Hi, we've got a job for a one-off. An integrator is fitting out a cable ship for one customer's interconnector and needs a tracked trencher to bury the power cable after it's been laid. The ground is stiff clay and cemented sand, down to 400 m of water. It goes down astride the cable, has to be turned into line while it hangs, then picks the cable up, cuts the trench and leads the cable back over it. We need 2 m of depth and at least 500 mm of width. The cable is up to 250 mm thick, mustn't bend tighter than 3 m, and can load each pick-up point with 2.5 t. If the ship goes dead, the machine must let go of the cable by itself within an hour. The pilot also wants to lift 500 kg of debris off the seabed.

The ship gives us 3.3 kV and 1.3 MW from frequency converters, split as we like, plus fibre, all in one armoured umbilical. The lift is at a single point. Waves can snatch it with 1.2 MN, up to 5 degrees off upright. The target is 40 t in air, the deck slot is 6 m wide, 11 m long and 7 m high, and the soft patches carry 60 kPa.

We build one a year, so one of these. I'd like the build cost under 7 million euros. We're heavy steel fabricators: there's no money for patterns or press tools on a single machine, and time on the boring mill is short, so keep machining after welding to the places that really need it. Service happens on a wet deck between dives, so whole units should come off with ordinary lifting gear.

**Design reasoning**

**What the seabed and the ship ask for**

The hard cases are a 2 m cut in cemented ground, a 1.2 MN snatch, and a laid cable that must never touch the cutter. Power is capped at 1.3 MW.

**Cutting 2 m and staying inside 11 m**

1. *A chain cutter on a swinging boom.* Water jets alone won't cut cemented sand. A wheel would need more than 4 m of diameter for 2 m of depth, and couldn't fold away. The boom has 3.8 m between wheel centres and swings 55°. Its nose wheel then lies 3,800 sin 55° − 1,300 = 1,813 mm under the tracks. The picks sweep a radius of about 580 mm, so the cut is 2.39 m deep.

2. *The boom lies between the tracks.* Hung behind the rear portal, it would take the room of the spoil pipe, and that pipe, hung farther aft, would push the length past 11 m. The pivot therefore sits 1.3 m up, near the front.

3. *Picks reach the full width.* 52 plates carry 156 carbide picks. The outermost lean out to 300 mm from the middle, so the trench is 600 mm wide and the plates clear its walls by 15 mm.

**Sharing 1.3 MW**

4. *Five equal 260 kW motors.* Two drive the cutter, two the water pumps and one the oil pump. One type keeps spares and cost down. The cutter is geared directly, because driving it through oil would waste power.
   - Cutter: 2 × 1,400 N m × 19 × 0.95 = 50.5 kN m, or 138 kN of chain pull at 367 mm radius.
   - Oil: 2 × 150 cm³ × 1,780 rpm = 534 l/min. At 250 bar that is 222 kW.

5. *Dowels carry the cutter torque.* At the 80 kN m peak, six 25 mm dowels on a 410 mm circle take 65 kN each, 132 MPa in shear. Twelve M20 bolts only clamp.

**Standing on soft patches**

6. *Tracks with 1,000 mm shoes.* The straight run is 5.51 m, so two tracks give 11 m² and 44 t presses with 39 kPa on average. With both claws fully loaded the aft ends press harder, and 800 mm shoes would reach about 70 kPa there. The tracks stand far enough out for the shoes to clear the legs by 130 mm. The cutter uses the same 190 mm crawler chain and tooth form, which avoids a special chain.

**Leading the cable past the picks**

7. *A trough beside the cutter.* Passing the cable over the boom would mean lifting it some 2 m. The trough is open below, so two claws lift the cable in, and a gate swings under it as a floor. Between gate and liner there is 382 mm, and between the walls 504 mm. The deeper wall faces the picks.

8. *The aft claw stands on a slewing tail.* It picks up in line with the trough, then carries the cable across to the trench. A fairlead of 3.01 m radius takes the bend.

9. *Release needs no ship's power.* Two accumulators stay shut off by powered seat valves. A battery timer drops them after 30 minutes, and the oil opens jaws and gate. Four jaw rams need 4 × 2,099 mm² × 90 mm = 0.76 l.

**Clearing the trench**

10. *An eductor behind the cutter.* It has no moving parts in the spoil. Two pumps send 900 m³/h at 16 bar through a 6 mm ring gap. At 55° the centre of its mouth is 1.95 m down.

**Taking the snatch**

11. *One straight path from pin to portals.* The 140 mm pin sees 1.2 MN / (2 × 15,394 mm²) = 39 MPa in shear. Pulled at mid-span between lugs 260 mm apart, it bends with 290 MPa; quenched and tempered 42CrMo4 yields at 550 in this size. Lugs, tube and tower lead to a bolted seat on two roof beams. With the pull 5° off, the worst of the 16 M30 bolts carries about 167 kN, and 167 kN / 561 mm² = 298 MPa against a proof stress of 600. M24 bolts would see 470 MPa, too thin a margin for a lift over the deck.

12. *Two portals of 250 × 12 square tube in S355.* Standard tube and cut plate suit a single build; castings would need patterns. Beams flood through holes or open ends.

13. *Dry electronics in two 450 × 25 mm aluminium pods.* At 400 m, 4 MPa × 225 / 25 = 36 MPa in the wall, against about 105 beside the welds. The tube would buckle at 2.2 × 69,000 × (25 / 450)³ = 26 MPa of pressure. Motors, gear cases and valve cans are oil-filled and compensated instead.

**Force needed and force available**

- Tracks: all the chain pull could push back, 138 kN. Two drives at 35 kN m give 191 kN; the shoes' grip must be checked against the soil survey.
- Cutter swing: about 4.6 t at mid-boom needs 86 kN m. The rams give about 335 at the shortest lever. Their pins bear 306 kN / (80 × 80 mm) = 48 MPa on bronze.
- Loader lift: 2.5 t at 1.21 m needs 30 kN m. The ram gives 43 at its worst lever, which leaves 13 for the claw itself.
- Tail slew: 45 kN m gives about 12 kN sideways at the claw.
- Crane with 500 kg at full reach: the load takes 20 of the knuckle's 30 kN m, and 30 of the luff ram's 57.
- Turning while hung: three 7 kN thrusters, front and rear.

**Making**

- Frame tubes: sawn, with mitres where they meet at an angle.
- Plates, lugs and ribs: laser-cut, with slots and radii in place of machined shapes; thick ones with bored eyes are finished on the mill.
- Pivots: bosses and bearing rings are bored after welding. Simple ram lugs are only reamed in line, which saves mill time.
- Pins, bushes, trunnions, shaft: turned. Pins are hard-chromed 42CrMo4, or 316 at the jaws.
- Trough: folded 316, because the cable would rub paint away. Its liner is cut PP.
- Front guard: bent or sawn tube.
- Valve manifolds and pod ends: machined 6061.
- Bought: chains, rollers, final drives, gearboxes, motors, pumps, rams, valves, thrusters, sensors and umbilical.

**Hoses and leads**

- The tail's bundle crosses its hinge in a 250 mm high arch.
- Water hoses bend on the eductor's own axis.
- Rotary unions at the crane's slew and knuckle keep its hoses from twisting.

**Assembly and service**

1. Weld the chassis, bore it, paint it.
2. Fit thrusters, lamps, tanks and the oil pump set.
3. Pin in the eductor.
4. Build the boom on a bench, lift it in from below, slide the shaft through, fit trunnions, gearboxes and motors.
5. Fit trough, gate, water pumps and valve packs.
6. Bolt on the tracks, each by two pads; strap down the pods.
7. Add tail, loaders, crane, tower and umbilical. Fill, bleed, test.

Pods, tracks, motors and valve packs come off as units. Greased pivots are filled before each dive.

**Check against the brief**

- Trench 2 m by 500 mm: met on reach, 2.39 m by 600 mm. Cutting rate, and the break-out between pick lines up to 115 mm apart, are to be tested.
- Cable 250 mm: met; the claws are laid out for 300 mm, and the trough's tightest gap is about 370 mm, under the liner's bolt heads.
- Bend radius 3 m: met at the fairlead, to be tested over the claws' rollers, missed at the trough's ends. The bellmouth has only 0.6 m radius and the gate's end bars 15 mm, so a cable that enters well off line, or sags over the gate's end, could be bent too tightly. The pilot must stay in line and keep both claws up. To end that, the trough's and gate's ends need guides curved to 3 m; their length must be worked out against the front claw and a cable lying under the gate. Behind the deeper wall the eductor's lowered fork leaves only 0.2 m, so there the curve must begin inside the trough.
- 2.5 t per claw: met on ram force; the tail and its hinges are to be calculated, then load-tested.
- Release within an hour: to be tested under water; the timer is set to 30 minutes.
- 500 kg off the seabed: not shown yet. The load leaves 10 kN m at the knuckle and 27 at the luff ram; the crane's own weight must be added up against these. The hook just reaches the ground, and the crane slews only with its boom luffed up.
- 400 m: pod wall met; caps met, 1.24 × 4 MPa × (212 / 70)² = 45 MPa, and even three times that at a hole is under 6061-T6's 240; seals to be pressure-tested.
- 3.3 kV and fibre in one armoured umbilical: met. 1.3 MW: missed with everything at full load, since 5 × 260 kW is shaft power and the losses come on top. The converters are set to hold the total at 1.3 MW by slowing the water pumps, so the eductor then gets less water; whether that still clears the trench is to be calculated.
- Turning into line: to be tested in a current.
- 1.2 MN at 5°: met at pin, foot bolts and tube (1.2 MN / 37,070 mm² + 166 kN m / 5.3 million mm³ = 64 MPa against 345); the lugs, their cap, the tower, its foot and the roof beams need a strength calculation before release, and are then to be proof-loaded.
- 40 t: missed. My estimate is nearly 44 t, so the snatch rating is 2.8 times the weight. To be weighed. Can your lifting gear take 44 t? If not, the bought units must get lighter too: the whole deck weighs 1.1 t and the frame's tubes 3.6, so thinner plate can't save nearly 4.
- Deck slot: met, 5.6 m wide over the shoes, 10.0 m long, 6.0 m to the top of the lift lugs, with the umbilical led aside.
- 60 kPa: met on average, 39 kPa at 44 t, but not proven at the ends. With both claws fully loaded and the boom up, the tracks' aft ends press harder: about 43 t in water, 0.38 m aft of their middle, gives 43 × 9.81 / 11 × (1 + 6 × 0.38 / 5.51) = 54 kPa, and the cable's offset to the left makes it 56 on that track. That is close for an estimated weight: repeat the sum after weighing, and widen the shoes if it exceeds 60.
- Service by whole units: to be tried on deck; a track unit is the heaviest, at an estimated 5.8 t.
- Cost: not costed; the bought units must be quoted before release. Shared chain and motors, stock tube and cut plate serve it.

One limit remains: nothing presses the cable down. It must settle in the cleared trench, and burial depth needs a survey afterwards. How far behind it touches down must first be worked out from its weight and stiffness; if the trench fills sooner, the tail needs a depressor.

The curved guides aren't yet in the model that follows. They hold up its release, and so do the open sums above and your answer on the weight.

design.py (build123d, millimetres) builds the pieces and their assembly, and ends with product, the parts list, where each made piece names the folder of its shop programs. Its other words: bodies: what moves as one, the first standing still; joins: how the copies of a body hold; joints: a tree, each at 0 in the pose drawn; loops: pins that close a linkage; couples: gears, screws, belts and cables; cables: drawn only; order: each copy with the way it comes from, and how far; show: about six seconds of the product at work; digs: goes into the ground; yearly: how many are made in a year; spec: the ratings, loads, sizes and flows of such a product; drives: what moves each axis; tools: tool points with their payload. Part 1 of 7:

FILE: design.py
"""Tracked seabed cable trencher, 40 t class. The front, with the loader claw and the guard, is at -y."""

import math
from collections import defaultdict, namedtuple

from build123d import *


S355, WEAR, STAINLESS, ALLOY = "structural steel S355", "wear steel 450 HB", "stainless steel 316", "alloy steel 42CrMo4"
BRONZE, ALUMINIUM, ACETAL, HDPE = "phosphor bronze", "aluminium 6061-T6", "acetal (POM)", "HDPE"
SHEET_ALUMINIUM, PP, FR4 = "aluminium 5052-H32", "PP", "FR4"
YELLOW, WHITE, GREY, SLATE, DARK, BLACK = "#d8bc0a paint", "#dde2e4 paint", "#c3c6d0 paint", "#46565e paint", "#33373f paint", "#16171b paint"
BARE, BLACK_PLASTIC = "stainless steel", "black plastic"

Section = namedtuple("Section", "type w h wall r", defaults=(0,))
Bar = namedtuple("Bar", "section length start end", defaults=(0, 0))  # start, end: mitres
Fold = namedtuple("Fold", "t width legs bends")  # legs: straight lengths; bends: (angle, inside radius)
Hoop = namedtuple("Hoop", "section left top right r")  # an upright U of bent tube, sizes on its centre line
SHS250, SHS200, SHS150, SHS100 = (Section("box", w, w, wall, 2 * wall) for w, wall in ((250, 12), (200, 10), (150, 10), (100, 12)))  # EN 10219

PITCH = {3: 0.5, 4: 0.7, 5: 0.8, 6: 1, 8: 1.25, 10: 1.5, 12: 1.75, 16: 2, 20: 2.5, 24: 3, 30: 3.5}  # ISO 261
CLEAR = {3: 3.4, 4: 4.5, 5: 5.5, 6: 6.6, 8: 9, 10: 11, 12: 13.5, 16: 17.5, 20: 22, 24: 26, 30: 33}  # ISO 273
HEX_HEAD = {5: (8, 3.5), 6: (10, 4), 8: (13, 5.3), 10: (16, 6.4), 12: (18, 7.5), 16: (24, 10), 20: (30, 12.5), 24: (36, 15), 30: (46, 18.7)}  # ISO 4017
FLOOD_D = 60  # hollows flood freely
CLAMP_HOLE = 8.5  # holds a thick plate on the mill
WELD_FIT = 0.2  # a hole is so much wider than what is welded into it

RIGHT, LEFT, AFT, FORE, UP, DOWN = Vector(1, 0, 0), Vector(-1, 0, 0), Vector(0, 1, 0), Vector(0, -1, 0), Vector(0, 0, 1), Vector(0, 0, -1)
SIDES = {"right": 1, "left": -1}
ON_END = (Align.CENTER, Align.CENTER, Align.MIN)


def sin(degrees):
    return math.sin(math.radians(degrees))


def cos(degrees):
    return math.cos(math.radians(degrees))


def tan(degrees):
    return math.tan(math.radians(degrees))


def turned(point, degrees, about=(0, 0)):
    x, y = point[0] - about[0], point[1] - about[1]
    return (about[0] + x * cos(degrees) - y * sin(degrees), about[1] + x * sin(degrees) + y * cos(degrees), *point[2:])


def pitch_circle(d, count, centre=(0, 0)):
    return [turned((centre[0] + d / 2, centre[1]), (k + 0.5) * 360 / count, centre) for k in range(count)]


def corners(dx, dy, centre=(0, 0)):
    return [(centre[0] + i * dx / 2, centre[1] + j * dy / 2) for i in (-1, 1) for j in (-1, 1)]


def spaced(count, step, centre=0):
    return [centre + (k - (count - 1) / 2) * step for k in range(count)]


def frame(origin, z=UP, x=None):
    """A place with its z along a given way."""
    return Plane(origin, z_dir=z, x_dir=x or (AFT if abs(Vector(z).X) > 0.99 else RIGHT)).location


def side_view(x0, x1=None):
    """The place of a plate that is drawn in (y, z) and lies from the lesser x."""
    return Plane.YZ.offset(min(x0, x0 if x1 is None else x1)).location


def front_view(y):
    """The place of a plate that is drawn in (x, z) and has its aft face at y."""
    return Plane.XZ.offset(-y).location


def point(place, *local):
    return (place * Pos(*local)).position


def way(place, local=UP):
    return point(place, *local) - place.position


def listed(vector):
    return [round(v, 4) for v in vector]


# ---------------------------------------------------------------- pins, bushes and rams
Pin = namedtuple("Pin", "name d grip thread cap keeper", defaults=(0,))  # keeper: the bolt through its head that keeps it from turning
LUG_T, LINK_T, JAW_T, SIDE_PLAY = 20, 40, 60, 1
LUG_X = (LINK_T + SIDE_PLAY + LUG_T) / 2  # from a link's middle to the middle of each lug
BOSS_D, BOSS_L, BOSS_EYE_R, WIPER_W, WASHER_T, CUTTER_LUG_T = 140, 90, 95, 5, 10, 30  # a heavy pivot: a welded boss, with a bush between two wipers
BOSS_LUG_X, GATE_FLOAT = (BOSS_L + WASHER_T + SIDE_PLAY + CUTTER_LUG_T) / 2, 10  # GATE_FLOAT: each way, at the gate's aft hinge
LINK_PIN, JAW_PIN = Pin("Link pin", 50, 2 * LUG_X + LUG_T, 12, "Link pin cap", 10), Pin("Jaw pin", 40, JAW_T + SIDE_PLAY + 2 * LUG_T, 12, "Jaw pin cap", 8)
HEEL_PIN, GATE_PIN = LINK_PIN._replace(name="Heel pin", grip=201), LINK_PIN._replace(name="Gate pin", grip=LINK_T + 2 * (GATE_FLOAT + LUG_T))
LUFF_EYE_T = 2 * LINK_T  # two bushes side by side
LUFF_PIN = LINK_PIN._replace(name="Luff pin", grip=LUFF_EYE_T + SIDE_PLAY + 2 * LUG_T)
CUTTER_PIN, LIFT_PIN = Pin("Cutter pin", 80, 2 * BOSS_LUG_X + CUTTER_LUG_T, 16, "Cutter pin cap", 12), Pin("Lift pin", 140, 320, 20, "Lift pin cap")
SLEEVE_WALL, SLEEVE_COLLAR = 3, 3  # steel sleeves take the bolts' force through plastics
LOAD_PIN, GLAND_H = LINK_PIN._replace(name="Load pin"), 30
PIN_PLAY, PRESS, PIN_HEAD_T, PIN_RIM, CAP_T = 0.1, 0.09, 10, 10, 10
BUSH_CLOSES = 0.1  # a bush is bored so much over its pin, as pressing it in closes it
CAP_BOLT, KEEPER_BOLT = {12: 30, 16: 40, 20: 40}, {8: 25, 10: 25, 12: 30}
GREASE_THREAD, GREASE_PITCH, GREASE_THREAD_L, GREASE_STUD_L = 10, 1, 9, 5.5  # for a DIN 71412 nipple
GREASE_WAY_D, GREASE_CROSS_D, GREASE_PAST, GREASE_GROOVE_W, GREASE_GROOVE_DEPTH = GREASE_THREAD - GREASE_PITCH, 5, 4, 3, 1
Dowel = namedtuple("Dowel", "d length")
CUTTER_DOWEL, CRANE_DOWEL = Dowel(25, 60), Dowel(20, 45)  # ISO 2338 m6
LUG_REACH, LUG_R, LUG_BASE = 120, 50, 200
BUSH_WALL = 5

BAR = 250  # oil pressure
Ram = namedtuple("Ram", "name bore rod pin eye gap closed stroke relief", defaults=(BAR,))  # eye, gap: widths of the base eye and of the clevis's mouth; relief: bar, on its push side
CUTTER_RAM = Ram("Cutter ram", 160, 100, CUTTER_PIN, BOSS_L + WASHER_T, BOSS_L + SIDE_PLAY, 1360, 750, 150)  # it pushes no harder than it pulls: 50 MPa on the bush
LOADER_RAM = Ram("Loader ram", 80, 45, LINK_PIN, LINK_T, LINK_T + SIDE_PLAY, 707, 265)  # it bottoms before the front claw reaches the sonar plate
TAIL_LOADER_RAM = Ram("Tail loader ram", 80, 45, LINK_PIN, LINK_T, LINK_T + SIDE_PLAY, 875, 535)
GATE_RAM = Ram("Gate ram", 50, 28, LINK_PIN, LINK_T, LINK_T + SIDE_PLAY, 610, 180)  # its stroke ends where the gate is shut
JAW_RAM = Ram("Jaw ram", 63, 36, JAW_PIN, JAW_T, JAW_T + SIDE_PLAY, 570, 90)  # its stroke ends before the jaws meet
EDUCTOR_RAM = Ram("Eductor ram", 125, 80, CUTTER_PIN, BOSS_L + WASHER_T, BOSS_L + SIDE_PLAY, 1290, 760, 160)  # it pushes with a fifth of its buckling load
LUFF_RAM = Ram("Luff ram", 125, 70, LUFF_PIN, LUFF_EYE_T, LUFF_EYE_T + SIDE_PLAY, 750, 370, 100)  # it lifts by pulling, and only pushes the boom onto its rest
JIB_RAM = Ram("Jib ram", 80, 63, LINK_PIN, LINK_T, LINK_T + SIDE_PLAY, 1900, 1500, 100)  # it pushes with little more than a third of its buckling load
RAM_END, PISTON_L, PORT_GAP = 30, 50, 30


# ---------------------------------------------------------------- crawler chain, on the tracks and on the cutter
LINK, WHEEL_LINKS = 190, 12
PITCH_R = LINK / 2 / sin(180 / WHEEL_LINKS)
LINK_BACK, LINK_RAIL = 63, 45  # from the pins to the shoe and to the rollers
RAIL_IN, RAIL_OUT, CHAIN_BUSH_D = 45, 85, 60
SHOE_BOLTS = corners(80, 130)
SPROCKET_T, TOOTH_H, TOOTH_FLANK, POCKET_R = 70, 10, 35, CHAIN_BUSH_D / 2 + 0.1
POCKET_MOUTH = (TOOTH_H + POCKET_R / sin(TOOTH_FLANK)) * tan(TOOTH_FLANK)
SPROCKET_TIP_R = math.hypot(PITCH_R + TOOTH_H, POCKET_MOUTH)
IDLER_R, IDLER_FLANGE_R, IDLER_SHAFT_D, IDLER_REACH = PITCH_R * cos(180 / WHEEL_LINKS) - LINK_RAIL, 330, 80, 1080
IDLER_BOLTS, IDLER_SLIDE = corners(170, 370), (-640, -380)

# ---------------------------------------------------------------- tracks
WIDTH, SHOE_W, TRACK_RUN = 5600, 1000, 29  # TRACK_RUN: links between the wheels
SHOE = Bar(Section("channel", 180, 50, 12), SHOE_W)
TRACK_X, WHEEL_Y = (WIDTH - SHOE_W) / 2, TRACK_RUN * LINK / 2
WHEEL_Z = PITCH_R + LINK_BACK + SHOE.section.h
GIRDER_W, GIRDER_H, GIRDER_T, INNER_T, OUTER_T, BULKHEAD_T = 480, 260, 12, 40, 12, 25
GIRDER_Y = (-2300, 2380)
SKIRT_H, SKIRT_END_Y = 310, 2480  # above and below the wheels' centres
ROLLER_R, ROLLER_FLANGE_R, AXLE_D = 75, 92, 70
ROLLER_DROP = PITCH_R - LINK_RAIL - ROLLER_R
ROLLERS = [(y, -ROLLER_DROP) for y in spaced(12, 400)] + [(y, ROLLER_DROP) for y in spaced(3, 1400)]
DRIVE_SPIGOT_D, DRIVE_FLANGE_D, DRIVE_FLANGE_T, DRIVE_BODY_D, DRIVE_OUT = 420, 560, 40, 430, 730
HUB_D, HUB_NOSE_D, SPINDLE_D = 400, 290, 200
DRIVE_BOLTS, SPROCKET_BOLTS = pitch_circle(500, 20), pitch_circle(350, 16)
DRIVE_PORTS = dict(zip(("A", "B", "S", "drain", "oil"), (-680, -620, -560, -500, -440)))  # oil: to the gear case
HUB_COVER_D, HUB_COVER_T, HUB_COVER_BOLTS = 500, 8, pitch_circle(460, 4)
GREASE_WINDOW = (1830, 190)
TRACK_RIB_Y, TRACK_RIB_W, TRACK_RIB_T = (-2860, -1830), 150, 25  # two ribs carry the drive's seat back into the girder
TRACK_ANODES = [(y, 0) for y in spaced(5, 560, 325)]


# ---------------------------------------------------------------- chassis
BEAM = SHS250.w
PORTAL_Y = (-1525, 2175)  # centres of the two portals
FRONT_Y, REAR_Y = PORTAL_Y[0] - BEAM / 2, PORTAL_Y[1] + BEAM / 2
LEG_X, RIDGE_X, SPINE_X, FOOT_Z, ROOF_Z, RAFTER_SLOPE = 1545, 600, 500, 330, 3250, 30
EAVE_Z = ROOF_Z - BEAM / 2 - (LEG_X - RIDGE_X) * tan(RAFTER_SLOPE)
INSIDE_X, OUTSIDE_X, APEX_X = LEG_X - BEAM / 2, LEG_X + BEAM / 2, RIDGE_X + BEAM / 2 * tan(RAFTER_SLOPE / 2)
LEG = Bar(SHS250, EAVE_Z - FOOT_Z, 0, -(90 - RAFTER_SLOPE) / 2)
RAFTER = Bar(SHS250, (LEG_X - RIDGE_X) / cos(RAFTER_SLOPE), -(90 - RAFTER_SLOPE) / 2, RAFTER_SLOPE / 2)
RIDGE = Bar(SHS250, 2 * RIDGE_X, -RAFTER_SLOPE / 2, RAFTER_SLOPE / 2)
LONG_BEAM, CROSS_BEAM = Bar(SHS250, REAR_Y - FRONT_Y - 2 * BEAM), Bar(SHS250, 2 * INSIDE_X)
PAD_T, PAD_W, PAD_H = 30, 560, 400
PAD_BOLTS = [(s * y, z) for s in (1, -1) for y in (175, 240) for z in spaced(3, 85)]
TRACK_STUB = Bar(SHS250, TRACK_X - GIRDER_W / 2 - INNER_T - PAD_T - OUTSIDE_X)

BEAM_TOP, DECK_T, MID_Y, DECK_BEAM_Y, WELL_X, STRIP_X, DECK_X = 2200, 20, 1375, -325, 460, 1210, 1600
DECK_Z = BEAM_TOP + DECK_T
DECK_BEAM, DECK_POST = Bar(SHS150, INSIDE_X - WELL_X), Bar(SHS150, ROOF_Z - BEAM - DECK_Z)
TRAY_Z, TRAY_Y = 2350, (-240, 1240)

CHEEK_X, CHEEK_T, WING_T, TIE_Z, TIE_T, TIE_X, WING_STUB_Z = 380, 25, 20, 2300, 20, 900, 2000
CHEEK_OUT = CHEEK_X + CHEEK_T
WING_STUB, KING_POST = Bar(SHS250, INSIDE_X - CHEEK_OUT), Bar(SHS250, ROOF_Z - BEAM - TIE_Z - TIE_T)
WALL_W, WALL_Z = 670, 1000
ENTRY_Z, ENTRY_Y, ENTRY_RIB_X, ENTRY_HOLE = (270, 1330), -1560, 290, (830, 380, 480)  # ENTRY_HOLE: centre height, width, height
MOTOR_GUARD_X, GUARD_Y, STEP_Z, STEP_T = 1550, -2960, 680, 40

OUTRIGGER_TIP, OUTRIGGER_Z, KNEE_Z, KNEE_LEAN = -2340, 3095, 2460, 33
OUTRIGGER = Bar(SHS250, -OUTRIGGER_TIP - APEX_X - (ROOF_Z - OUTRIGGER_Z) / tan(RAFTER_SLOPE), 0, 90 - RAFTER_SLOPE)
KNEE = Bar(SHS200, (OUTRIGGER_Z - BEAM / 2 - KNEE_Z) / cos(KNEE_LEAN), 90 - KNEE_LEAN, -KNEE_LEAN)
BOWSPRIT_X, BOWSPRIT_Z, BOWSPRIT_END, BRACE_Y, BRACE_LEAN = -930, 1665, -3050, -2500, 34
BOWSPRIT = Bar(SHS250, FRONT_Y - WING_T - BOWSPRIT_END)
BRACE = Bar(SHS200, (FRONT_Y - BRACE_Y) / sin(BRACE_LEAN), -BRACE_LEAN, 90 - BRACE_LEAN)
BRACE_DOUBLER, DOUBLER_AT = (160, 160), 170  # on its front face, and how far up from its foot

GUARD_TUBE, STAY_TUBE, TRACKER_TUBE = Section("tube", 60.3, 60.3, 5), Section("tube", 48.3, 48.3, 4), Section("tube", 26.9, 26.9, 3.2)
GUARD_X, GUARD_Z, UPPER_X, UPPER_Z, GUARD_POST_X = (BOWSPRIT_X, 1430), 2290, (-800, 660), 3150, -30
LOWER_GUARD = Hoop(GUARD_TUBE, GUARD_Z - BOWSPRIT_Z - BEAM / 2, GUARD_X[1] - GUARD_X[0], GUARD_Z - STEP_Z - STEP_T, 125)
COPE = 12  # a coped tube ends this far from the axis of the tube that it meets
UPPER_GUARD = Hoop(STAY_TUBE, UPPER_Z - GUARD_Z - COPE, UPPER_X[1] - UPPER_X[0], UPPER_Z - GUARD_Z - COPE, 100)
GUARD_STAY_X = (-690, 550)
GUARD_STRUT_Z = 2070
GUARD_STAY, GUARD_POST = Bar(Section("tube", 42.4, 42.4, 4), FRONT_Y - GUARD_Y - COPE), Bar(STAY_TUBE, GUARD_Z - COPE - STEP_Z - STEP_T + 40)
TRACKER_BAR = Bar(TRACKER_TUBE, 1440)

RAIL_TUBE, RAIL_X, RAIL_Y, RAIL_Z = Section("box", 40, 40, 4, 8), 1625, (-1310, -155, 1000), (2790, 3045)
RAIL_POST = Bar(RAIL_TUBE, RAIL_Z[1] + RAIL_TUBE.w / 2 - BEAM_TOP)
RAIL, CROSS_RAIL = Bar(RAIL_TUBE, RAIL_Y[1] - RAIL_Y[0] - RAIL_TUBE.w), Bar(RAIL_TUBE, RAIL_X - RAIL_TUBE.w / 2 - SPINE_X - BEAM / 2)

TOWER_Y, SEAT_Z, SEAT_T, SEAT_Y, RAMP_Y, RAMP_T = 220, 3470, 30, 450, 1620, 15  # the tower stands over the centre of mass; SEAT_Y, RAMP_Y: from its axis
RAMP_SLOPE = math.degrees(math.atan((SEAT_Z - ROOF_Z) / (RAMP_Y - SEAT_Y)))
TOWER_BOLTS = [(x, y) for x in spaced(8, 125) for y in (-375, 375)]
CHEEK_ANODES = [(y, 1400 + 0.22 * y) for y in (250, 750)]


# ---------------------------------------------------------------- chain cutter
CUTTER_PIVOT, CUTTER_SWING, BOOM_RUN = (-800, 1300), 55, 20
BOOM_L, CUT_W, CUTTER_PLATE_T = BOOM_RUN * LINK, 600, 25
ARM_X, ARM_T, HORN, HORN_R = 315, 50, (-200, 800), 80
BOOM_H, BOOM_T, STRIP_T, DIAPHRAGMS = PITCH_R - LINK_RAIL - 40, 20, 20, (450, 1000)  # BOOM_H: from the middle to the inside of the flanges
FLANGE_RUN = (420, BOOM_L - IDLER_FLANGE_R - 30)
STRIP, STRIP_GUIDE_W = Bar(Section("rect", STRIP_T, 270, 0), FLANGE_RUN[1] - FLANGE_RUN[0] - 60, 60, -60), 40  # its ends are ramps
STRIP_MID, STRIP_GUIDE_X, STRIP_BOLTS = sum(FLANGE_RUN) / 2, (STRIP.section.h - STRIP_GUIDE_W) / 2, spaced(8, 380)  # the bolts stand beside the chain
CUTTER_LUG_REACH, CUTTER_RAM_X, CUTTER_RAM_Z = 150, ARM_X + ARM_T - BOSS_L / 2, 2080  # the horns' bosses are flush outside, to pass between the cheeks
TRUNNION_D, BEARING_RING_D, BEARING_RING_T, ARM_RING_D, ARM_RING_T, ARM_BUSH_D, GEAR_X = 270, 430, 60, 400, 60, 290, 430
BEARING_BORE, BEARING_D, BEARING_W, BEARING_X, SEAL_W = 150, 225, 56, 215, 25  # 23030 spherical roller bearing
SHAFT_D, SEAL_LAND_D, SHAFT_END_D, SHAFT_END_X, SHAFT_L, CUTTER_HUB_D, CUTTER_HUB_L = 170, 165, 130, 300, 980, 290, 330
BEARING_SEAT_D = BEARING_BORE + 0.03  # ground m6
Key = namedtuple("Key", "w h length sunk")
END_KEY, END_KEY_X = Key(32, 18, 180, 11), 395  # DIN 6885
LOCK_D, LOCK_L, HUB_FLANGE_D, HUB_FLANGE_T, CUTTER_PCD = 225, 134, 480, 30, 410  # LOCK: the locking assemblies in the hub's ends
SHIM_T, END_FLOAT, BOOM_FLOAT = 3, 0.3, 2
SPROCKET_SEAT_D, CUTTER_BOLTS, CUTTER_DOWELS = CUTTER_HUB_D + 0.1, pitch_circle(CUTTER_PCD, 12), pitch_circle(CUTTER_PCD, 6)
RETAINER_T, RETAINER_BOLTS, RETAINER_THREAD_L = 5, pitch_circle(246, 8), 16  # a ring on the trunnion's nose keeps the seal in against the oil
ARM_WIPER_W, ARM_PRESS, ARM_NIPPLE = 10, 0.18, (-172, 0)
COLLAR_D, COLLAR_T, TRUNNION_BORE = 296, 15, 205
GEAR_RATIO, GEAR_T, GEAR_AXIS, GEAR_TOP, GEAR_PCD = 19, 160, 390, 340, 370
GEAR_BOLTS, GEAR_DOWELS = [(x, y) for x, y in pitch_circle(GEAR_PCD, 12) if y < 150], [(x, y) for x, y in pitch_circle(GEAR_PCD, 6) if abs(y) < 150]
MOTOR_D, MOTOR_L, MOTOR_FLANGE_D, MOTOR_FLANGE_T, MOTOR_SPIGOT_D, MOTOR_SHAFT_D, MOTOR_SHAFT_L = 440, 1150, 560, 30, 450, 75, 115
MOTOR_BOLTS, MOTOR_NM, MOTOR_RPM = pitch_circle(510, 8), 1400, 1780
GAUGE_Y, GAUGE_SEAT, GAUGE_LEAN, GAUGE_SKEW, GAUGE_D = 255, (-40, 72), 53, 36, 58  # the outermost picks lean out, and cut the whole width
PICK_ROWS = [(-GAUGE_Y, 0, GAUGE_Y), (-215, -130, 175), (-175, 130, 215), (-GAUGE_Y, 0, 245), (-245, 0, GAUGE_Y), (-190, -115, 115)]
SIDE_RELIEF = 15  # between the cutter's plates and the wall of the trench
PICK_LEAN, PICK_SHANK_D, PICK_SEAT = 40, 30, (-5, 62)
TROUGH_X, TROUGH_Z, TROUGH_W, TROUGH_T, TROUGH_BEND_R, LINER_T = -680, 900, 520, 8, 16, 20
TROUGH = Fold(TROUGH_T, REAR_Y - FRONT_Y, (340, TROUGH_W - 2 * (TROUGH_T + TROUGH_BEND_R), 460), [(90, TROUGH_BEND_R)] * 2)  # the deep side keeps the cable from the picks
HANGER_Y, HANGER_BOLTS = (FRONT_Y + SHS150.w / 2, DECK_BEAM_Y, REAR_Y - SHS150.w / 2), corners(380, 80)
FRONT_HANGER, AFT_HANGER = (Bar(SHS150, top - BEAM - TROUGH_Z - WING_T) for top in (WING_STUB_Z + BEAM / 2, BEAM_TOP))
TROUGH_BOLTS = [(x, y + at - FRONT_Y) for at in HANGER_Y[::2] for x, y in HANGER_BOLTS]
EDGE_ROD, BELL_LEG, BELL_FLARE, BELL_R = Section("round", 30, 30, 0), 40, 25, 600  # both walls flare into a bellmouth, and a round bar lies on every free edge
SHORT_BELL, DEEP_BELL = (Fold(TROUGH_T, high, (BELL_LEG, BELL_LEG), [(BELL_FLARE, BELL_R)]) for high in TROUGH.legs[::2])
SHORT_NOSE, DEEP_NOSE = (Bar(EDGE_ROD, high) for high in TROUGH.legs[::2])
TROUGH_RIM_R, TROUGH_RIM_LEGS = BELL_R + TROUGH_T / 2, (EDGE_ROD.w + TROUGH.width + BELL_LEG, BELL_LEG + EDGE_ROD.w)
LINER_PANELS, LINER_GAP, LINER_BOLTS, LINER_HOLE, LINER_WINDOW = 5, 6, corners(380, 400), 25, 40  # each panel slides on its sleeves, for 35 K either way
LINER_PITCH = TROUGH.width / LINER_PANELS

# The gate is the trough's floor: it swings in under the lifted cable, and stays above one that lies on the seabed. Its places are about its hinge.
GATE_HINGE, GATE_OPEN, GATE_HORN, GATE_TUBE_AT = (TROUGH_X - SHS150.w / 2 - LUG_REACH, 1025), 38, (-260, -60), (-115, -602)
GATE_ELBOW, GATE_THROAT = (-130, -70, 75), (-65, -105, -25)  # its arms reach round the trough's corner
GATE_TUBE, GATE_NOSE = Bar(Section("tube", 114.3, 114.3, 6), HANGER_Y[2] - HANGER_Y[0] - LINK_T), Bar(EDGE_ROD, 470)
GATE_W, GATE_T, GATE_L = 530, 10, GATE_TUBE.length - 80
GATE_RIM = Bar(EDGE_ROD, GATE_L - 2)


# ---------------------------------------------------------------- cable loaders; y runs out from the wall that each is on
Loader = namedtuple("Loader", "on ram ram_z rise top")
LOADER_LOW, LOADER_CARRY = -9, 18  # at LOADER_CARRY the cable runs just over the gate
LOADERS = {"front": Loader("chassis", LOADER_RAM, 2190, 0, LOADER_CARRY), "aft": Loader("tail", TAIL_LOADER_RAM, 2700, 40, 40)}  # the aft one stows high
FRONT_LOADER_X, LOADER_L, LOADER_Z, LOADER_HORN = -600, 1210, (1100, 1400), (600, 140)
HEAD_REACH, EYE_R = 100, 58
CLAW_Y = LUG_REACH + LOADER_L + HEAD_REACH + JAW_PIN.grip / 2
JAW_PIVOT, JAW_RAM_BASE, JAW_EYE, JAW_OPEN = (110, 565), (125, 1250), (150, 40), 27
CABLE_D, CABLE_DROP = 300, 270  # the largest cable, and its centre under the jaws' pins
FINGER_D, FINGER_L, FINGER_SLOPE, FINGER_SEAT, FINGER_AXLE_D, FINGER_AXLE_L = 90, 180, 30, 100, 58, 160
JAW_BAR, ROLLER_FOOT = Bar(Section("rect", 50, 80, 0), 480), Bar(Section("rect", 100, 50, 0), 80)
FINGER_STEP, FINGER_DROP = 200, 6  # the outer fingers lie lower, on the cable's least bend radius
TOE_T, TOE_TIP, TOE_R, TOE_SUNK, TOE_STATIONS = 25, 200, 5, 7, (85, -115)  # the toes of the two jaws pass each other; TOE_SUNK: under the rollers' tops
HEAD_WEB = (660, 1440)
TAIL_LINK_W, TAIL_LINK_R, TAIL_LINK_T, TAIL_LINK_TOP = 140, 70, 10, 58  # the links of both loaders are welded boxes on wide bosses, for the cable's side pull
HEAD_PAD, HEAD_LUG_BASE, HEEL_LUG_X = (240, 500), 160, (HEEL_PIN.grip - LUG_T) / 2

# The tail carries the aft loader. It picks the cable up in line with the trough, and slews it over the trench behind the lowered eductor
TAIL_PIVOT, TAIL_TURN, TAIL_SLEW, TAIL_WORK = (-LEG_X, REAR_Y + PAD_T + CUTTER_LUG_REACH), 23, [-8, 12], 9  # TAIL_TURN: of its arm from straight aft
TAIL_REACH, TAIL_START, TAIL_Z = (TROUGH_X + LEG_X) / sin(TAIL_TURN), 150, (1150, 1550)
TAIL_ARM = Bar(Section("box", 200, TAIL_Z[1] - TAIL_Z[0], 10, 25), TAIL_REACH - TAIL_START, 0, -TAIL_TURN)
TAIL_POST, TAIL_POST_Z, TAIL_POST_Y, TAIL_SONAR_Z = Bar(SHS250, 1970), 1010, TAIL_PIVOT[1] + TAIL_REACH * cos(TAIL_TURN) + BEAM / 2, 2890
TAIL_EYE_T, TAIL_EYE_L, TAIL_PAD = 50, 550, (220, 680)
TAIL_HORN, TAIL_RAM_X, TAIL_RAM_Z, TAIL_STUB = (950, -220), -1000, TAIL_Z[1] + LINK_T / 2, Bar(SHS150, INSIDE_X + TROUGH_X - SHS150.w / 2)

# The fairlead takes the bend where the cable leaves the trough's line, and keeps it from the eductor's fork
CABLE_BEND_R, FAIRLEAD_APEX, FAIRLEAD_LEAD, FAIRLEAD_WRAP, FAIRLEAD_WEB_T = 3000, (-500, 3500), 5, 20, 15
FAIRLEAD, FAIRLEAD_BEAM = Fold(12, 500, (60, 60), [(FAIRLEAD_WRAP, CABLE_BEND_R)]), Bar(SHS150, 1850)
FAIRLEAD_CENTRE = (FAIRLEAD_APEX[0] + FAIRLEAD.t + CABLE_BEND_R, FAIRLEAD_APEX[1])


# ---------------------------------------------------------------- eductor; y runs aft from its pivot
PIVOT_LUG_REACH = 300
EDUCTOR_PIVOT, EDUCTOR_SWING, FORK_X, YOKE_Y, FORK_HORN = (PORTAL_Y[1], BEAM_TOP - BEAM - PIVOT_LUG_REACH), 65, 420, 1650, (700, 170)
EDUCTOR_RAM_Z, EDUCTOR_WORK = ROOF_Z - BEAM / 2, 55
FORK_PIN_X = (FORK_X, -FORK_X - WASHER_T / 2)  # the left hinge locates, against a thrust washer; the right one floats by its thickness
FORK_H, YOKE = 300, Bar(Section("box", 200, 200, 12.5, 25), 2 * FORK_X - LINK_T)  # the left arm and the yoke carry the ram's whole push to the mouth
MOUTH, PIPE_SLOPE = (4350, -60), 10
SUCTION, MIXER = Bar(Section("tube", 245, 245, 8), 2950, 25, 0), Bar(Section("tube", 273, 273, 8), 400)
DISCHARGE, COLLAR, NIPPLE = Bar(MIXER.section, 820, 0, 25), Bar(Section("tube", 406.4, 406.4, 10), 560), Bar(Section("tube", 114.3, 114.3, 6), 160)
COLLAR_AT, MIXER_AT, COLLAR_RING_T, ELBOW_R, NIPPLE_STEP = 2500, 2900, 20, 381, 260  # along the pipe from its mouth
YOKE_AT, YOKE_UNDER = turned((MOUTH[0] - YOKE_Y, MOUTH[1]), PIPE_SLOPE)  # along the pipe and under it
WATER_BAR = 16
HOSE_FLANGE_D, HOSE_FLANGE_T, HOSE_BOLTS, HOSE_END_L = 220, 20, pitch_circle(180, 8), 150  # EN 1092-1, DN100 PN16


# ---------------------------------------------------------------- knuckle crane; x runs along its boom
CRANE_X, CRANE_SEAT_T, CRANE_SEAT_D, SLEW_H, SLEW_RING_D, COLUMN_FOOT_T = 400, 30, 600, 110, 420, 25
SLEW_BOLTS, COLUMN_BOLTS = pitch_circle(530, 8)[:-1], [turned((185, 0), turn) for turn in (*range(-120, 121, 30), 180)]
COLUMN_Z = ROOF_Z + CRANE_SEAT_T + SLEW_H + COLUMN_FOOT_T
HEEL_Z, CRANE_LUFF, CRANE_L, CRANE_W, CRANE_H, CRANE_T, CRANE_FLAT_T = 3660, 6, 2050, 160, 240, 20, 10
COLUMN_BACK, COLUMN_TOP, LUFF_BASE_Z, LUFF_EYE, COLUMN_WAY = -240, 4070, 3960, (1000, 215), (-160, 3490)
KNUCKLE_D, KNUCKLE_FLANGE_D, KNUCKLE_FLANGE_T, KNUCKLE_OUT, HEAD_R = 320, 400, 25, 200, 205
KNUCKLE_L, KNUCKLE_TUBE_D, KNUCKLE_SHAFT_D, JIB_FLANGE_D, JIB_FLANGE_T = 600, 310, 140, 300, 40  # its 270 piston sweeps 8.1 l in 193 of stroke, for 30 kN m at an efficiency of 0.7
KNUCKLE_BACK = KNUCKLE_OUT - KNUCKLE_L
(KNUCKLE_BOLTS, KNUCKLE_DOWELS), (JIB_BOLTS, JIB_DOWELS) = ((pitch_circle(d, 12), pitch_circle(d, 6)) for d in (360, 250))
LUFF_SWING, KNUCKLE_SWING = 65, 260  # past 180 the jib points down, to the seabed
HOSE_WAY_D = 76  # the hoses lie on the axes of the slew and of the knuckle, and end on a rotary union at each
UNION_D, UNION_H, UNION_BOLTS, UNION_SQUARE, UNION_NECK, UNION_PLAY = 200, 100, pitch_circle(170, 4), 70, 30, 1  # its spindle is turned by a loose square
HEEL_PLATE_T, JIB_START = 25, 150
JIB, EXTENSION = Bar(Section("box", 160, 160, 8, 20), 2350), Bar(Section("box", 120, 120, 8, 20), 2250)  # EN 10219
JIB_Y, EXTENSION_TIP, EXTENSION_RANGE = KNUCKLE_OUT + HEEL_PLATE_T + JIB.section.w / 2, 3780, [-1130, 330]
GUIDE_L, SLIDE_T, TAIL_T, TAIL_BOLTS = 70, 47, 15, [(0, -28), (0, 28)]
BANK_X, BANK_PAD_T, BANK, BANK_BOLTS = 290, 45, (-150, 320, -130, 330, 150), corners(120, 130)  # BANK: from and to along the boom and up, and its depth
REST_X, REST_T = 1020, 15
REST = Bar(SHS150, HEEL_Z + (REST_X - CRANE_X) * tan(CRANE_LUFF) - CRANE_H / 2 / cos(CRANE_LUFF) - 5 - ROOF_Z + (REST_X - APEX_X) * tan(RAFTER_SLOPE), -RAFTER_SLOPE, CRANE_LUFF)


# ---------------------------------------------------------------- lifting tower and umbilical
TOWER_Z, TOWER_FLANGE_T, TOWER_H, TOWER_W, TOWER_D, TOWER_T, TOWER_EAR = SEAT_Z + SEAT_T, 30, 720, 760, 600, 20, 530
TOWER_RIBS, TOWER_RIB_STEP, CROSS_RIB_Z, CROSS_RIB_W = 3, 160, 480, 30
NECK_Z = TOWER_Z + 2 * TOWER_FLANGE_T + TOWER_H
LIFT_TUBE, LIFT_CAP_T, LIFT_LUG_T, LIFT_EYE_Z = Bar(Section("tube", 610, 610, 20), 1400), 40, 60, 150
FUNNEL_Z, FUNNEL_R, FACETS, PETAL_T, RIB_T = (4400, 4770, 5290), (LIFT_TUBE.section.w / 2, 440, 1000), 8, 8, 12  # FUNNEL_R: to the middles of the flats
FACET = 180 / FACETS
FUNNEL_SLOPES = [math.degrees(math.atan2(FUNNEL_Z[k + 1] - FUNNEL_Z[k], FUNNEL_R[k + 1] - FUNNEL_R[k])) for k in range(2)]
RIM_TUBE = Section("box", 100, 100, 6, 12)
RIM = Bar(RIM_TUBE, 2 * (FUNNEL_R[2] * tan(FACET) - RIB_T / 2 / cos(FACET)), -FACET, FACET)
STAY_EYE, PAD_EYE_H, STAY_D, STAY_HOLE = (1085, 5150), 60, 14, 44
UMBILICAL_X, UMBILICAL_LEAN, UMBILICAL_D, STOOL_T = -2130, 7, 80, 25
STOOL, STOOL_BOLTS = Bar(SHS200, 90, 0, UMBILICAL_LEAN), corners(270, 270)
STOOL_RIB, STOOL_RIB_STEP = (65, 75), 100
TERMINATION_H, STIFFENER_H, FLOAT_D, FLOAT_L, FLOAT_PITCH, FLOATS = 190, 640, 210, 138, 150, 20
UMBILICAL_STRAIGHT, UMBILICAL_R = TERMINATION_H + STIFFENER_H + 2 * FLOAT_PITCH, 14000


# ---------------------------------------------------------------- pumps, tanks and valve packs
PUMP_X, PUMP_Y, PUMP_H, PUMP_FOOT_T, OIL_PUMP = 1030, 130, 310, 31, (-100, 1700)
PUMP_FOOT_AT, SADDLE_AT = 230, 900  # from the motor's flange
PUMP_BOLTS = corners(610, 240)
Tank = namedtuple("Tank", "name d length")
RESERVOIR, ACCUMULATOR, TANK_Y, TANK_FOOT_T = Tank("Reservoir", 440, 1100), Tank("Accumulator", 220, 900), 480, 16
TANKS = [(RESERVOIR, 0), (ACCUMULATOR, 360), (ACCUMULATOR, -360)]
FILTERS, DECK_COMPENSATORS = [(1400, y) for y in spaced(3, 240, -960)], [(1340, 1900), (1340, 1620), (1480, 600), (-1480, 600)]
TIE_COMPENSATORS = [(s * x, PORTAL_Y[0] + 10) for s in (1, -1) for x in (330, 640)]
HV_BOX, HV_BOX_SIZE, HV_BOX_BOLTS = (-1340, -860), (240, 700, 420), (120, 760)
DECK_WAYS, DECK_WAY_R, WATER_WAYS, WATER_WAY_R = [(640, 1000), (640, 100)], 90, {"right": (PUMP_X, 1650), "left": (860, 1880)}, 120
PACK_Y, PACK_MOUNT_T, MANIFOLD, VALVE_PITCH = (-600, 0), 25, (260, 560, 160), 80
PACK_VALVES = spaced(4, VALVE_PITCH)
PACK_BOLTS, CAN_BOLTS = corners(200, 510), [(s * 116, y) for s in (1, -1) for y in spaced(5, VALVE_PITCH)] + corners(150, 432)
CAN, CAN_FLANGE, CAN_T = Bar(Section("box", 200, 400, 6, 12), 370), (260, 460), 10
CAN_SEAL, CAN_CORD, CAN_GROOVE_W, CAN_GROOVE_DEPTH = (206, 406, 15), 3, 4, 2.3  # CAN_SEAL: width, length and corner of its centre line
VALVE_FACE, VALVE_WAY_D, VALVE_BOLTS = {"P": (0, 16.7), "A": (-10.3, 1.6), "B": (10.3, 1.6), "T": (-23.8, -9.5)}, 11, corners(54, 46)  # ISO 4401-05, seen on the mounting face
VALVE_TURN = 180  # on the manifold, so that T lies away from the working ports
VALVE_WAYS = {mark: turned(at, VALVE_TURN) for mark, at in VALVE_FACE.items()}
VALVE_H, VALVE_GRIP = 140, 28
WAY_DEPTHS, GALLERY_X, CROSS_Y = {"P": 128, "A": 80, "B": 32, "T": 98}, {"P": -10, "T": 33}, 2  # of the bores that cross under the valves
Port = namedtuple("Port", "d pitch thread_l flats spot bore")  # flats: of its fitting; spot: the milled face on which that seals
SMALL_PORT, WORK_PORT, FEED_PORT, SPOT_DEPTH = Port(22, 1.5, 16, 27, 0, 20.5), Port(27, 2, 19, 32, 40, 16), Port(33, 2, 21, 41, 49, 25), 1  # ISO 9974-1
Fitting = namedtuple("Fitting", "name port d length bore ways", defaults=(0, 1))
HOSE_TAIL, RAM_TAIL, TWIN_TAIL = Fitting("Hose tail", WORK_PORT, 38, 60, 16), Fitting("Ram tail", WORK_PORT, 26, 60, 8), Fitting("Twin tail", WORK_PORT, 26, 60, 8, 2)
FEED_TAIL, OIL_TAIL, PORT_PLUG = Fitting("Feed tail", FEED_PORT, 44, 70, 22), Fitting("Oil tail", SMALL_PORT, 18, 45, 5), Fitting("Port plug", FEED_PORT, 0, 0)
CONNECTOR, MAINS_CONNECTOR, FIBRE_PENETRATOR = Fitting("Connector", SMALL_PORT, 26, 45), Fitting("Mains connector", SMALL_PORT, 30, 55), Fitting("Fibre penetrator", SMALL_PORT, 22, 70)
POWER_PENETRATOR, RELIEF_VALVE = Fitting("Power penetrator", FEED_PORT, 40, 90), Fitting("Relief valve", SMALL_PORT, 24, 25)
SHUTTLE_TAIL, RELEASE_CONNECTOR = TWIN_TAIL._replace(name="Shuttle tail"), Fitting("Release connector", FEED_PORT, 22, 60, 0, 2)
BLEED_SCREW, TWIN_CONNECTOR = Fitting("Bleed screw", WORK_PORT, 12, 25), Fitting("Twin connector", SMALL_PORT, 22, 60, 0, 2)
BLEED_WAY, BLEED_DEPTH = (-70, 180), 80  # in the can's roof: the air leaves by it as the can is filled from below
BLEED_SEAT, BLEED_CROSS = frame((SPOT_DEPTH - MANIFOLD[0] / 2, BLEED_WAY[1], MANIFOLD[2] - BLEED_DEPTH), LEFT), MANIFOLD[0] / 2 - SPOT_DEPTH + BLEED_WAY[0]
FITTING_HEX_H, STUD_L = 12, 13
BOARD, BOARD_HOLES, STANDOFF_H = (160, 100, 1.6), corners(150, 90), 10

# ---------------------------------------------------------------- pods, thrusters, lamps and cameras
POD_X, POD_Z, POD_Y, POD_CAP_T, POD_SPIGOT, POD_STRAPS = 1970, 2400, -1380, 35, 35, (-1130, -910, -690, 330)
POD_L, POD_RING_L, POD_BEVEL = 2630, 75, 15  # a ring, welded to each end and then bored, takes the seal
POD = Bar(Section("tube", 450, 450, 25), POD_L - 2 * POD_RING_L)
POD_BORE, POD_BOLTS, POD_JACKS = POD.section.w - 2 * POD.section.wall, pitch_circle(425, 8), pitch_circle(425, 4)  # a cap is jacked off with its own bolts
POD_PLUGS, POD_POWER, POD_VENT, POD_ANODE_AT = [(x, y) for y in (70, 0) for x in spaced(5, 70)], (0, 145), (0, -165), (0, -85)
CORD, GROOVE_W, GROOVE_DEPTH, GROOVE_AT, LEAD_IN_L, LEAD_IN_ANGLE = 7, 9.5, 5.6, 14, 6, 20  # ISO 3601-2 gland
SADDLE_FLOOR, SADDLE_EAR, SADDLE_H, SADDLE_T, SADDLE_BOLTS, STRAP_T, STRAP_BEND_R, STRAP_FOOT = 15, 27, 115, 60, (-170, 170), 5, 8, 56
POD_GUARD_Y, POD_GUARD_R = 1700, 260
SHELF_Z = POD_Z - POD.section.w / 2 - SADDLE_FLOOR
POD_SHELF = Bar(SHS100, 610)
STRAP_GAP = 3  # under its feet, so that its bolts draw it tight
STRAP = Fold(STRAP_T, 80, (STRAP_FOOT, *[POD_Z - SHELF_Z - STRAP_GAP - STRAP_T - STRAP_BEND_R] * 2, STRAP_FOOT), [(90, STRAP_BEND_R), (-180, POD.section.w / 2), (90, STRAP_BEND_R)])
STRAP_HALF, STRAP_BOLT_X = POD.section.w / 2 + STRAP_T + STRAP_BEND_R + STRAP_FOOT, 270
RACK_W, RACK_H, RACK_L, RACK_T, RACK_BEND_R, RACK_DROP = 250, 100, 2340, 6, 12, 125  # a channel that clears the pod's bore
RACK = Fold(RACK_T, RACK_L, [size - k * (RACK_T + RACK_BEND_R) for size, k in ((RACK_H, 1), (RACK_W, 2), (RACK_H, 1))], [(90, RACK_BEND_R)] * 2)
RACK_BAYS, RACK_BOARD, RACK_PROBES = spaced(6, 325, 1102), 2220, (110, 2095)  # from the cap
UNIT_L, UNIT_FOOT_L, UNIT_W, UNIT_BOLTS = 280, 320, 190, corners(302, 160)
RACK_END_T, RACK_BOLTS, RUNNER_D, RUNNER_T = 12, corners(180, 50, (0, -70)), POD_BORE - 3, 20
THRUSTER_D, THRUSTER_L, THRUSTER_REACH, THRUSTER_PAD_T, THRUSTER_BOLTS = 520, 340, 285, 25, corners(420, 220)
THRUSTERS = {"bow thruster": ("front right leg", 1, Vector(1550, FRONT_Y, 2470)), "right thruster": ("rear right leg", 1, Vector(1700, REAR_Y, 2250)), "left thruster": ("rear left leg", -1, Vector(-1700, REAR_Y, 2250))}
LAMP_BAR, LAMP_STEP = (2 * CHEEK_X, 130, 15), 120
LAMP_Z, LAMP_STRUT_Y, LAMP_STRUT_LEAN = 1700, -1620, 16
LAMP_STRUT = Bar(Section("box", 80, 80, 5, 10), (TIE_Z - LAMP_Z - LAMP_BAR[1] / 2) / cos(LAMP_STRUT_LEAN), -LAMP_STRUT_LEAN, -LAMP_STRUT_LEAN)
SONAR_PLATE_HOLES = [(-215, 170), (-215, -60), (0, 205)]
PAN_X, PAN_OUT, TILT_DROP, CRADLE_X, CRADLE_BACK, PAN_FOOT_T = -1.5 * LAMP_STEP, 220, 150, 105, 80, 12  # a pan-and-tilt unit carries a camera and a lamp
PAN_BOLTS, PAN_SWING, TILT_RANGE = [(x, 0) for x in spaced(2, 116)], 80, (-30, 90)


# ---------------------------------------------------------------- cables and hoses
Lead = namedtuple("Lead", "d finish", defaults=("black rubber",))
FEEDER, MOTOR_LEAD, HV_LEAD, HV_TAIL, TRUNK, SIGNAL, JUMPER, WIRE = Lead(60), Lead(40), Lead(24), Lead(14), Lead(18), Lead(12), Lead(8), Lead(5)
WATER_HOSE, SUCTION_HOSE, RETURN_HOSE, PUMP_HOSE = Lead(125), Lead(120), Lead(66), Lead(48)  # bores 100, 100, 50 and 32
FEED_HOSE, MAIN_HOSE, CRANE_HOSE, RAM_HOSE, OIL_LINE = Lead(38), Lead(32), Lead(23), Lead(20), Lead(12, "#8a8f55 plastic")  # bores 25, 19, 12, 10 and 6
STAY, RELEASE_HOSE = Lead(STAY_D, "blackened steel"), Lead(14)  # bore 6
BEND = 3.2  # diameters
TAIL_LOOP_H = 250  # the bundle arches so high between its clips on the chassis and on the tail
RAM_LEADS = {"A": RAM_HOSE, "B": RAM_HOSE, "S": SIGNAL}  # two hoses and the lead of its transducer
SOCKET_H = 9  # the sockets on the node board
BOARD_VALVES, BOARD_INPUTS, BOARD_TRUNK = [(x, 42) for x in spaced(4, 34)], [(x, -42) for x in spaced(4, 22, 16)], (-50, -42)  # the plugs on the node board


# ================================================================ features that many pieces share
def outline(*points):
    """A sketch whose edge runs anticlockwise round corners (x, y) and circles (x, y, radius); a negative radius is a hollow."""
    points = [(Vector(p[0], p[1]), p[2] if len(p) > 2 else 0) for p in points]
    normals = []
    for (a, ra), (b, rb) in zip(points, points[1:] + points[:1]):
        normals.append((b - a).normalized().rotate(Axis.Z, -math.degrees(math.acos((ra - rb) / (b - a).length))))
    with BuildSketch(mode=Mode.PRIVATE) as sketch:
        with BuildLine():
            for k, (centre, r) in enumerate(points):
                before, after, (onward, r_onward) = normals[k - 1], normals[k], points[(k + 1) % len(points)]
                if r:
                    TangentArc(centre + before * r, centre + after * r, tangent=before.rotate(Axis.Z, 90))
                Line(centre + after * r, onward + after * r_onward)
        make_face()
    return sketch.sketch


def rectangle(x0, y0, x1, y1, r=0):
    return outline((x0 + r, y0 + r, r), (x1 - r, y0 + r, r), (x1 - r, y1 - r, r), (x0 + r, y1 - r, r))


def holes(d, points, plane=Plane.XY, depth=None):
    """Holes of one size at points of a plane: right through, or flat-bottomed to a depth under it."""
    with Locations(*[plane.location * Pos(*p) for p in points]):
        Hole(d / 2, depth)


def barrel(d, z0, z1, place=Location(), mode=Mode.ADD):
    with Locations(place * Pos(0, 0, min(z0, z1))):
        Cylinder(d / 2, abs(z1 - z0), align=ON_END, mode=mode)

def block(x0, x1, y0, y1, z0, z1, place=Location(), mode=Mode.ADD):
    with Locations(place * Pos((x0 + x1) / 2, (y0 + y1) / 2, (z0 + z1) / 2)):
        Box(abs(x1 - x0), abs(y1 - y0), abs(z1 - z0), mode=mode)


def spun(*profile):
    """Revolves a profile of (radius, z) about z."""
    with BuildSketch(Plane.XZ, mode=Mode.PRIVATE) as sketch:
        Polygon(*profile, align=None)
    revolve(sketch.sketch, Axis.Z)


def length_of(bar):
    """A length of stock section along z, with its mitres."""
    kind, w, h, wall, r = bar.section
    with BuildSketch(mode=Mode.PRIVATE) as section:
        if kind == "box":
            RectangleRounded(w, h, r)
            RectangleRounded(w - 2 * wall, h - 2 * wall, r - wall, mode=Mode.SUBTRACT)
        elif kind == "rect":
            Rectangle(w, h)
        elif kind == "channel":
            Rectangle(w, h, align=(Align.CENTER, Align.MIN))
            with Locations((0, wall)):
                Rectangle(w - 2 * wall, h, align=(Align.CENTER, Align.MIN), mode=Mode.SUBTRACT)
        else:
            Circle(w / 2)
            if kind == "tube":
                Circle(w / 2 - wall, mode=Mode.SUBTRACT)
    extrude(Pos(0, 0, -w) * section.sketch, bar.length + 2 * w)
    split(bisect_by=Plane((0, 0, 0), z_dir=(-sin(bar.start), 0, cos(bar.start))), keep=Keep.TOP)
    split(bisect_by=Plane((0, 0, bar.length), z_dir=(-sin(bar.end), 0, cos(bar.end))), keep=Keep.BOTTOM)


def strip_of(fold):
    """A strip that starts along x on z = 0 and is folded up (+) or down (-) at each bend."""
    at, heading, under, over = Vector(0, 0), 0, [], []
    for leg, (angle, r) in zip(fold.legs, [*fold.bends, (0, 0)]):
        along, across = Vector(cos(heading), sin(heading)), Vector(-sin(heading), cos(heading))
        end = at + along * leg
        under.append((at, end, along))
        over.append((at + across * fold.t, end + across * fold.t, along))
        centre = end + across * (r + fold.t if angle > 0 else -r)
        at, heading = Vector(*turned(tuple(end), angle, tuple(centre))), heading + angle
    with BuildSketch(Plane.XZ, mode=Mode.PRIVATE) as section:
        with BuildLine():
            for skin in (under, over):
                for (start, end, along), onward in zip(skin, [*skin[1:], None]):
                    Line(start, end)
                    if onward:
                        TangentArc(end, onward[0], tangent=along)
            Line(under[0][0], over[0][0])
            Line(under[-1][1], over[-1][1])
        make_face()
    extrude(section.sketch, fold.width, dir=AFT)


def hoop_of(hoop):
    """Bent tube in the xz plane, with the middle of its top at the origin."""
    with BuildLine(mode=Mode.PRIVATE) as path:
        FilletPolyline((-hoop.top / 2, 0, -hoop.left), (-hoop.top / 2, 0, 0), (hoop.top / 2, 0, 0), (hoop.top / 2, 0, -hoop.right), radius=hoop.r)
    with BuildSketch(Plane(origin=(-hoop.top / 2, 0, -hoop.left)), mode=Mode.PRIVATE) as section:
        Circle(hoop.section.w / 2)
        Circle(hoop.section.w / 2 - hoop.section.wall, mode=Mode.SUBTRACT)
    sweep(section.sketch, path.line)


def bush_profile(outside, bore, length, lead=1):
    """(radius, z) round a ring with a lead-in at each edge."""
    r, R = bore / 2, outside / 2
    return [(r + lead, 0), (R - lead, 0), (R, lead), (R, length - lead), (R - lead, length), (r + lead, length), (r, length - lead), (r, lead)]


def make_bolt(d, length):
    flats, head = HEX_HEAD[d]
    with BuildPart() as part:
        with BuildSketch():
            RegularPolygon(flats / 2, 6, major_radius=False)
        extrude(amount=head)
        barrel(d, -length, 0)
    return part.part


# ================================================================ pins, bushes and rams
def keeper_r(pin):
    return pin.d / 2 + 1.5 * pin.keeper


def pin_profile(pin):
    r, head = (pin.d - PIN_PLAY) / 2, keeper_r(pin) + (pin.keeper or PIN_RIM)
    return [(0, -pin.grip), (r - 1.5, -pin.grip), (r, 3 - pin.grip), (r, 0), (head, 0), (head, PIN_HEAD_T - 1.5), (head - 1.5, PIN_HEAD_T), (0, PIN_HEAD_T)]


def headed_pin(pin):
    with BuildPart() as part:
        spun(*pin_profile(pin))
        holes(pin.thread, [(0, 0)], (-Plane.XY).offset(pin.grip), CAP_BOLT[pin.thread] - 2)
        if pin.keeper:
            holes(CLEAR[pin.keeper], [(keeper_r(pin), 0)])
    return part.part


def grease_way(at, face, depth):
    """It is drilled just past the cross hole, which lies at depth."""
    holes(GREASE_THREAD, [at], face, GREASE_THREAD_L)
    holes(GREASE_WAY_D, [at], face, depth + GREASE_PAST)


def greased_pin(pin):
    """The grease comes out in the middle of the eye, square to the load, and drives the sand out at both ends."""
    with BuildPart() as part:
        add(headed_pin(pin))
        grease_way((0, 0), Plane.XY.offset(PIN_HEAD_T), PIN_HEAD_T + pin.grip / 2)
        holes(GREASE_CROSS_D, [(0, -pin.grip / 2)], Plane.XZ)
    return part.part


def pin_cap(pin):
    with BuildPart() as part:
        barrel(pin.d + 2 * PIN_RIM, 0, CAP_T)
        holes(CLEAR[pin.thread], [(0, 0)])
    return part.part


def make_link_pin():
    return greased_pin(LINK_PIN)


def make_jaw_pin():
    return greased_pin(JAW_PIN)


def make_heel_pin():
    return greased_pin(HEEL_PIN)


def make_gate_pin():
    return greased_pin(GATE_PIN)


def make_luff_pin():
    return greased_pin(LUFF_PIN)


def make_cutter_pin():
    return greased_pin(CUTTER_PIN)


def make_lift_pin():
    return headed_pin(LIFT_PIN)


def make_load_pin():
    with BuildPart() as part:
        add(headed_pin(LOAD_PIN))
        barrel(24, 0, GLAND_H)
    return part.part


def make_grease_nipple():
    with BuildPart() as part:
        extrude(rectangle(-5.5, -5.5, 5.5, 5.5, 1), 14)
        barrel(GREASE_THREAD, -GREASE_STUD_L, 0)
        barrel(6.5, 0, 14, frame((0, 0, 9), LEFT))
    return part.part


def make_dowel(dowel):
    with BuildPart() as part:
        barrel(dowel.d, 0, dowel.length)
        chamfer(part.edges().filter_by(GeomType.CIRCLE), dowel.d / 10)
    return part.part


def make_link_pin_cap():
    return pin_cap(LINK_PIN)


def make_jaw_pin_cap():
    return pin_cap(JAW_PIN)


def make_cutter_pin_cap():
    return pin_cap(CUTTER_PIN)


def make_lift_pin_cap():
    return pin_cap(LIFT_PIN)


def bush_seat(pin):
    return pin.d + 2 * BUSH_WALL


LINK_BUSH, JAW_BUSH, HORN_BUSH = (bush_profile(bush_seat(pin) + PRESS, pin.d + BUSH_CLOSES, length) for pin, length in ((LINK_PIN, LINK_T), (JAW_PIN, JAW_T), (CUTTER_PIN, BOSS_L - 2 * WIPER_W)))
HORN_BOSS = bush_profile(BOSS_D, bush_seat(CUTTER_PIN), BOSS_L)


def sleeve_seat(d):
    return d + 2 * SLEEVE_WALL


def make_sleeve(d, length):
    with BuildPart() as part:
        barrel(2 * d, 0, SLEEVE_COLLAR)
        barrel(sleeve_seat(d) - 0.2, -length, 0)
        holes(CLEAR[d], [(0, 0)])
    return part.part


def grease_groove(profile):
    """Its diameter, and where it begins and ends in a bush's bore."""
    middle = max(z for _, z in profile) / 2
    return 2 * (min(r for r, _ in profile) + GREASE_GROOVE_DEPTH), middle - GREASE_GROOVE_W / 2, middle + GREASE_GROOVE_W / 2


def grooved_bush(profile):
    with BuildPart() as part:
        spun(*profile)
        barrel(*grease_groove(profile), mode=Mode.SUBTRACT)
    return part.part


def make_link_bush():
    return grooved_bush(LINK_BUSH)


def make_jaw_bush():
    return grooved_bush(JAW_BUSH)


def make_horn_bush():
    return grooved_bush(HORN_BUSH)


def make_horn_boss():
    with BuildPart() as part:
        spun(*HORN_BOSS)
    return part.part


def make_wiper(d, seat, width, press=PRESS):
    with BuildPart() as part:
        spun(*bush_profile(seat + press, d, width, 0.5))
    return part.part
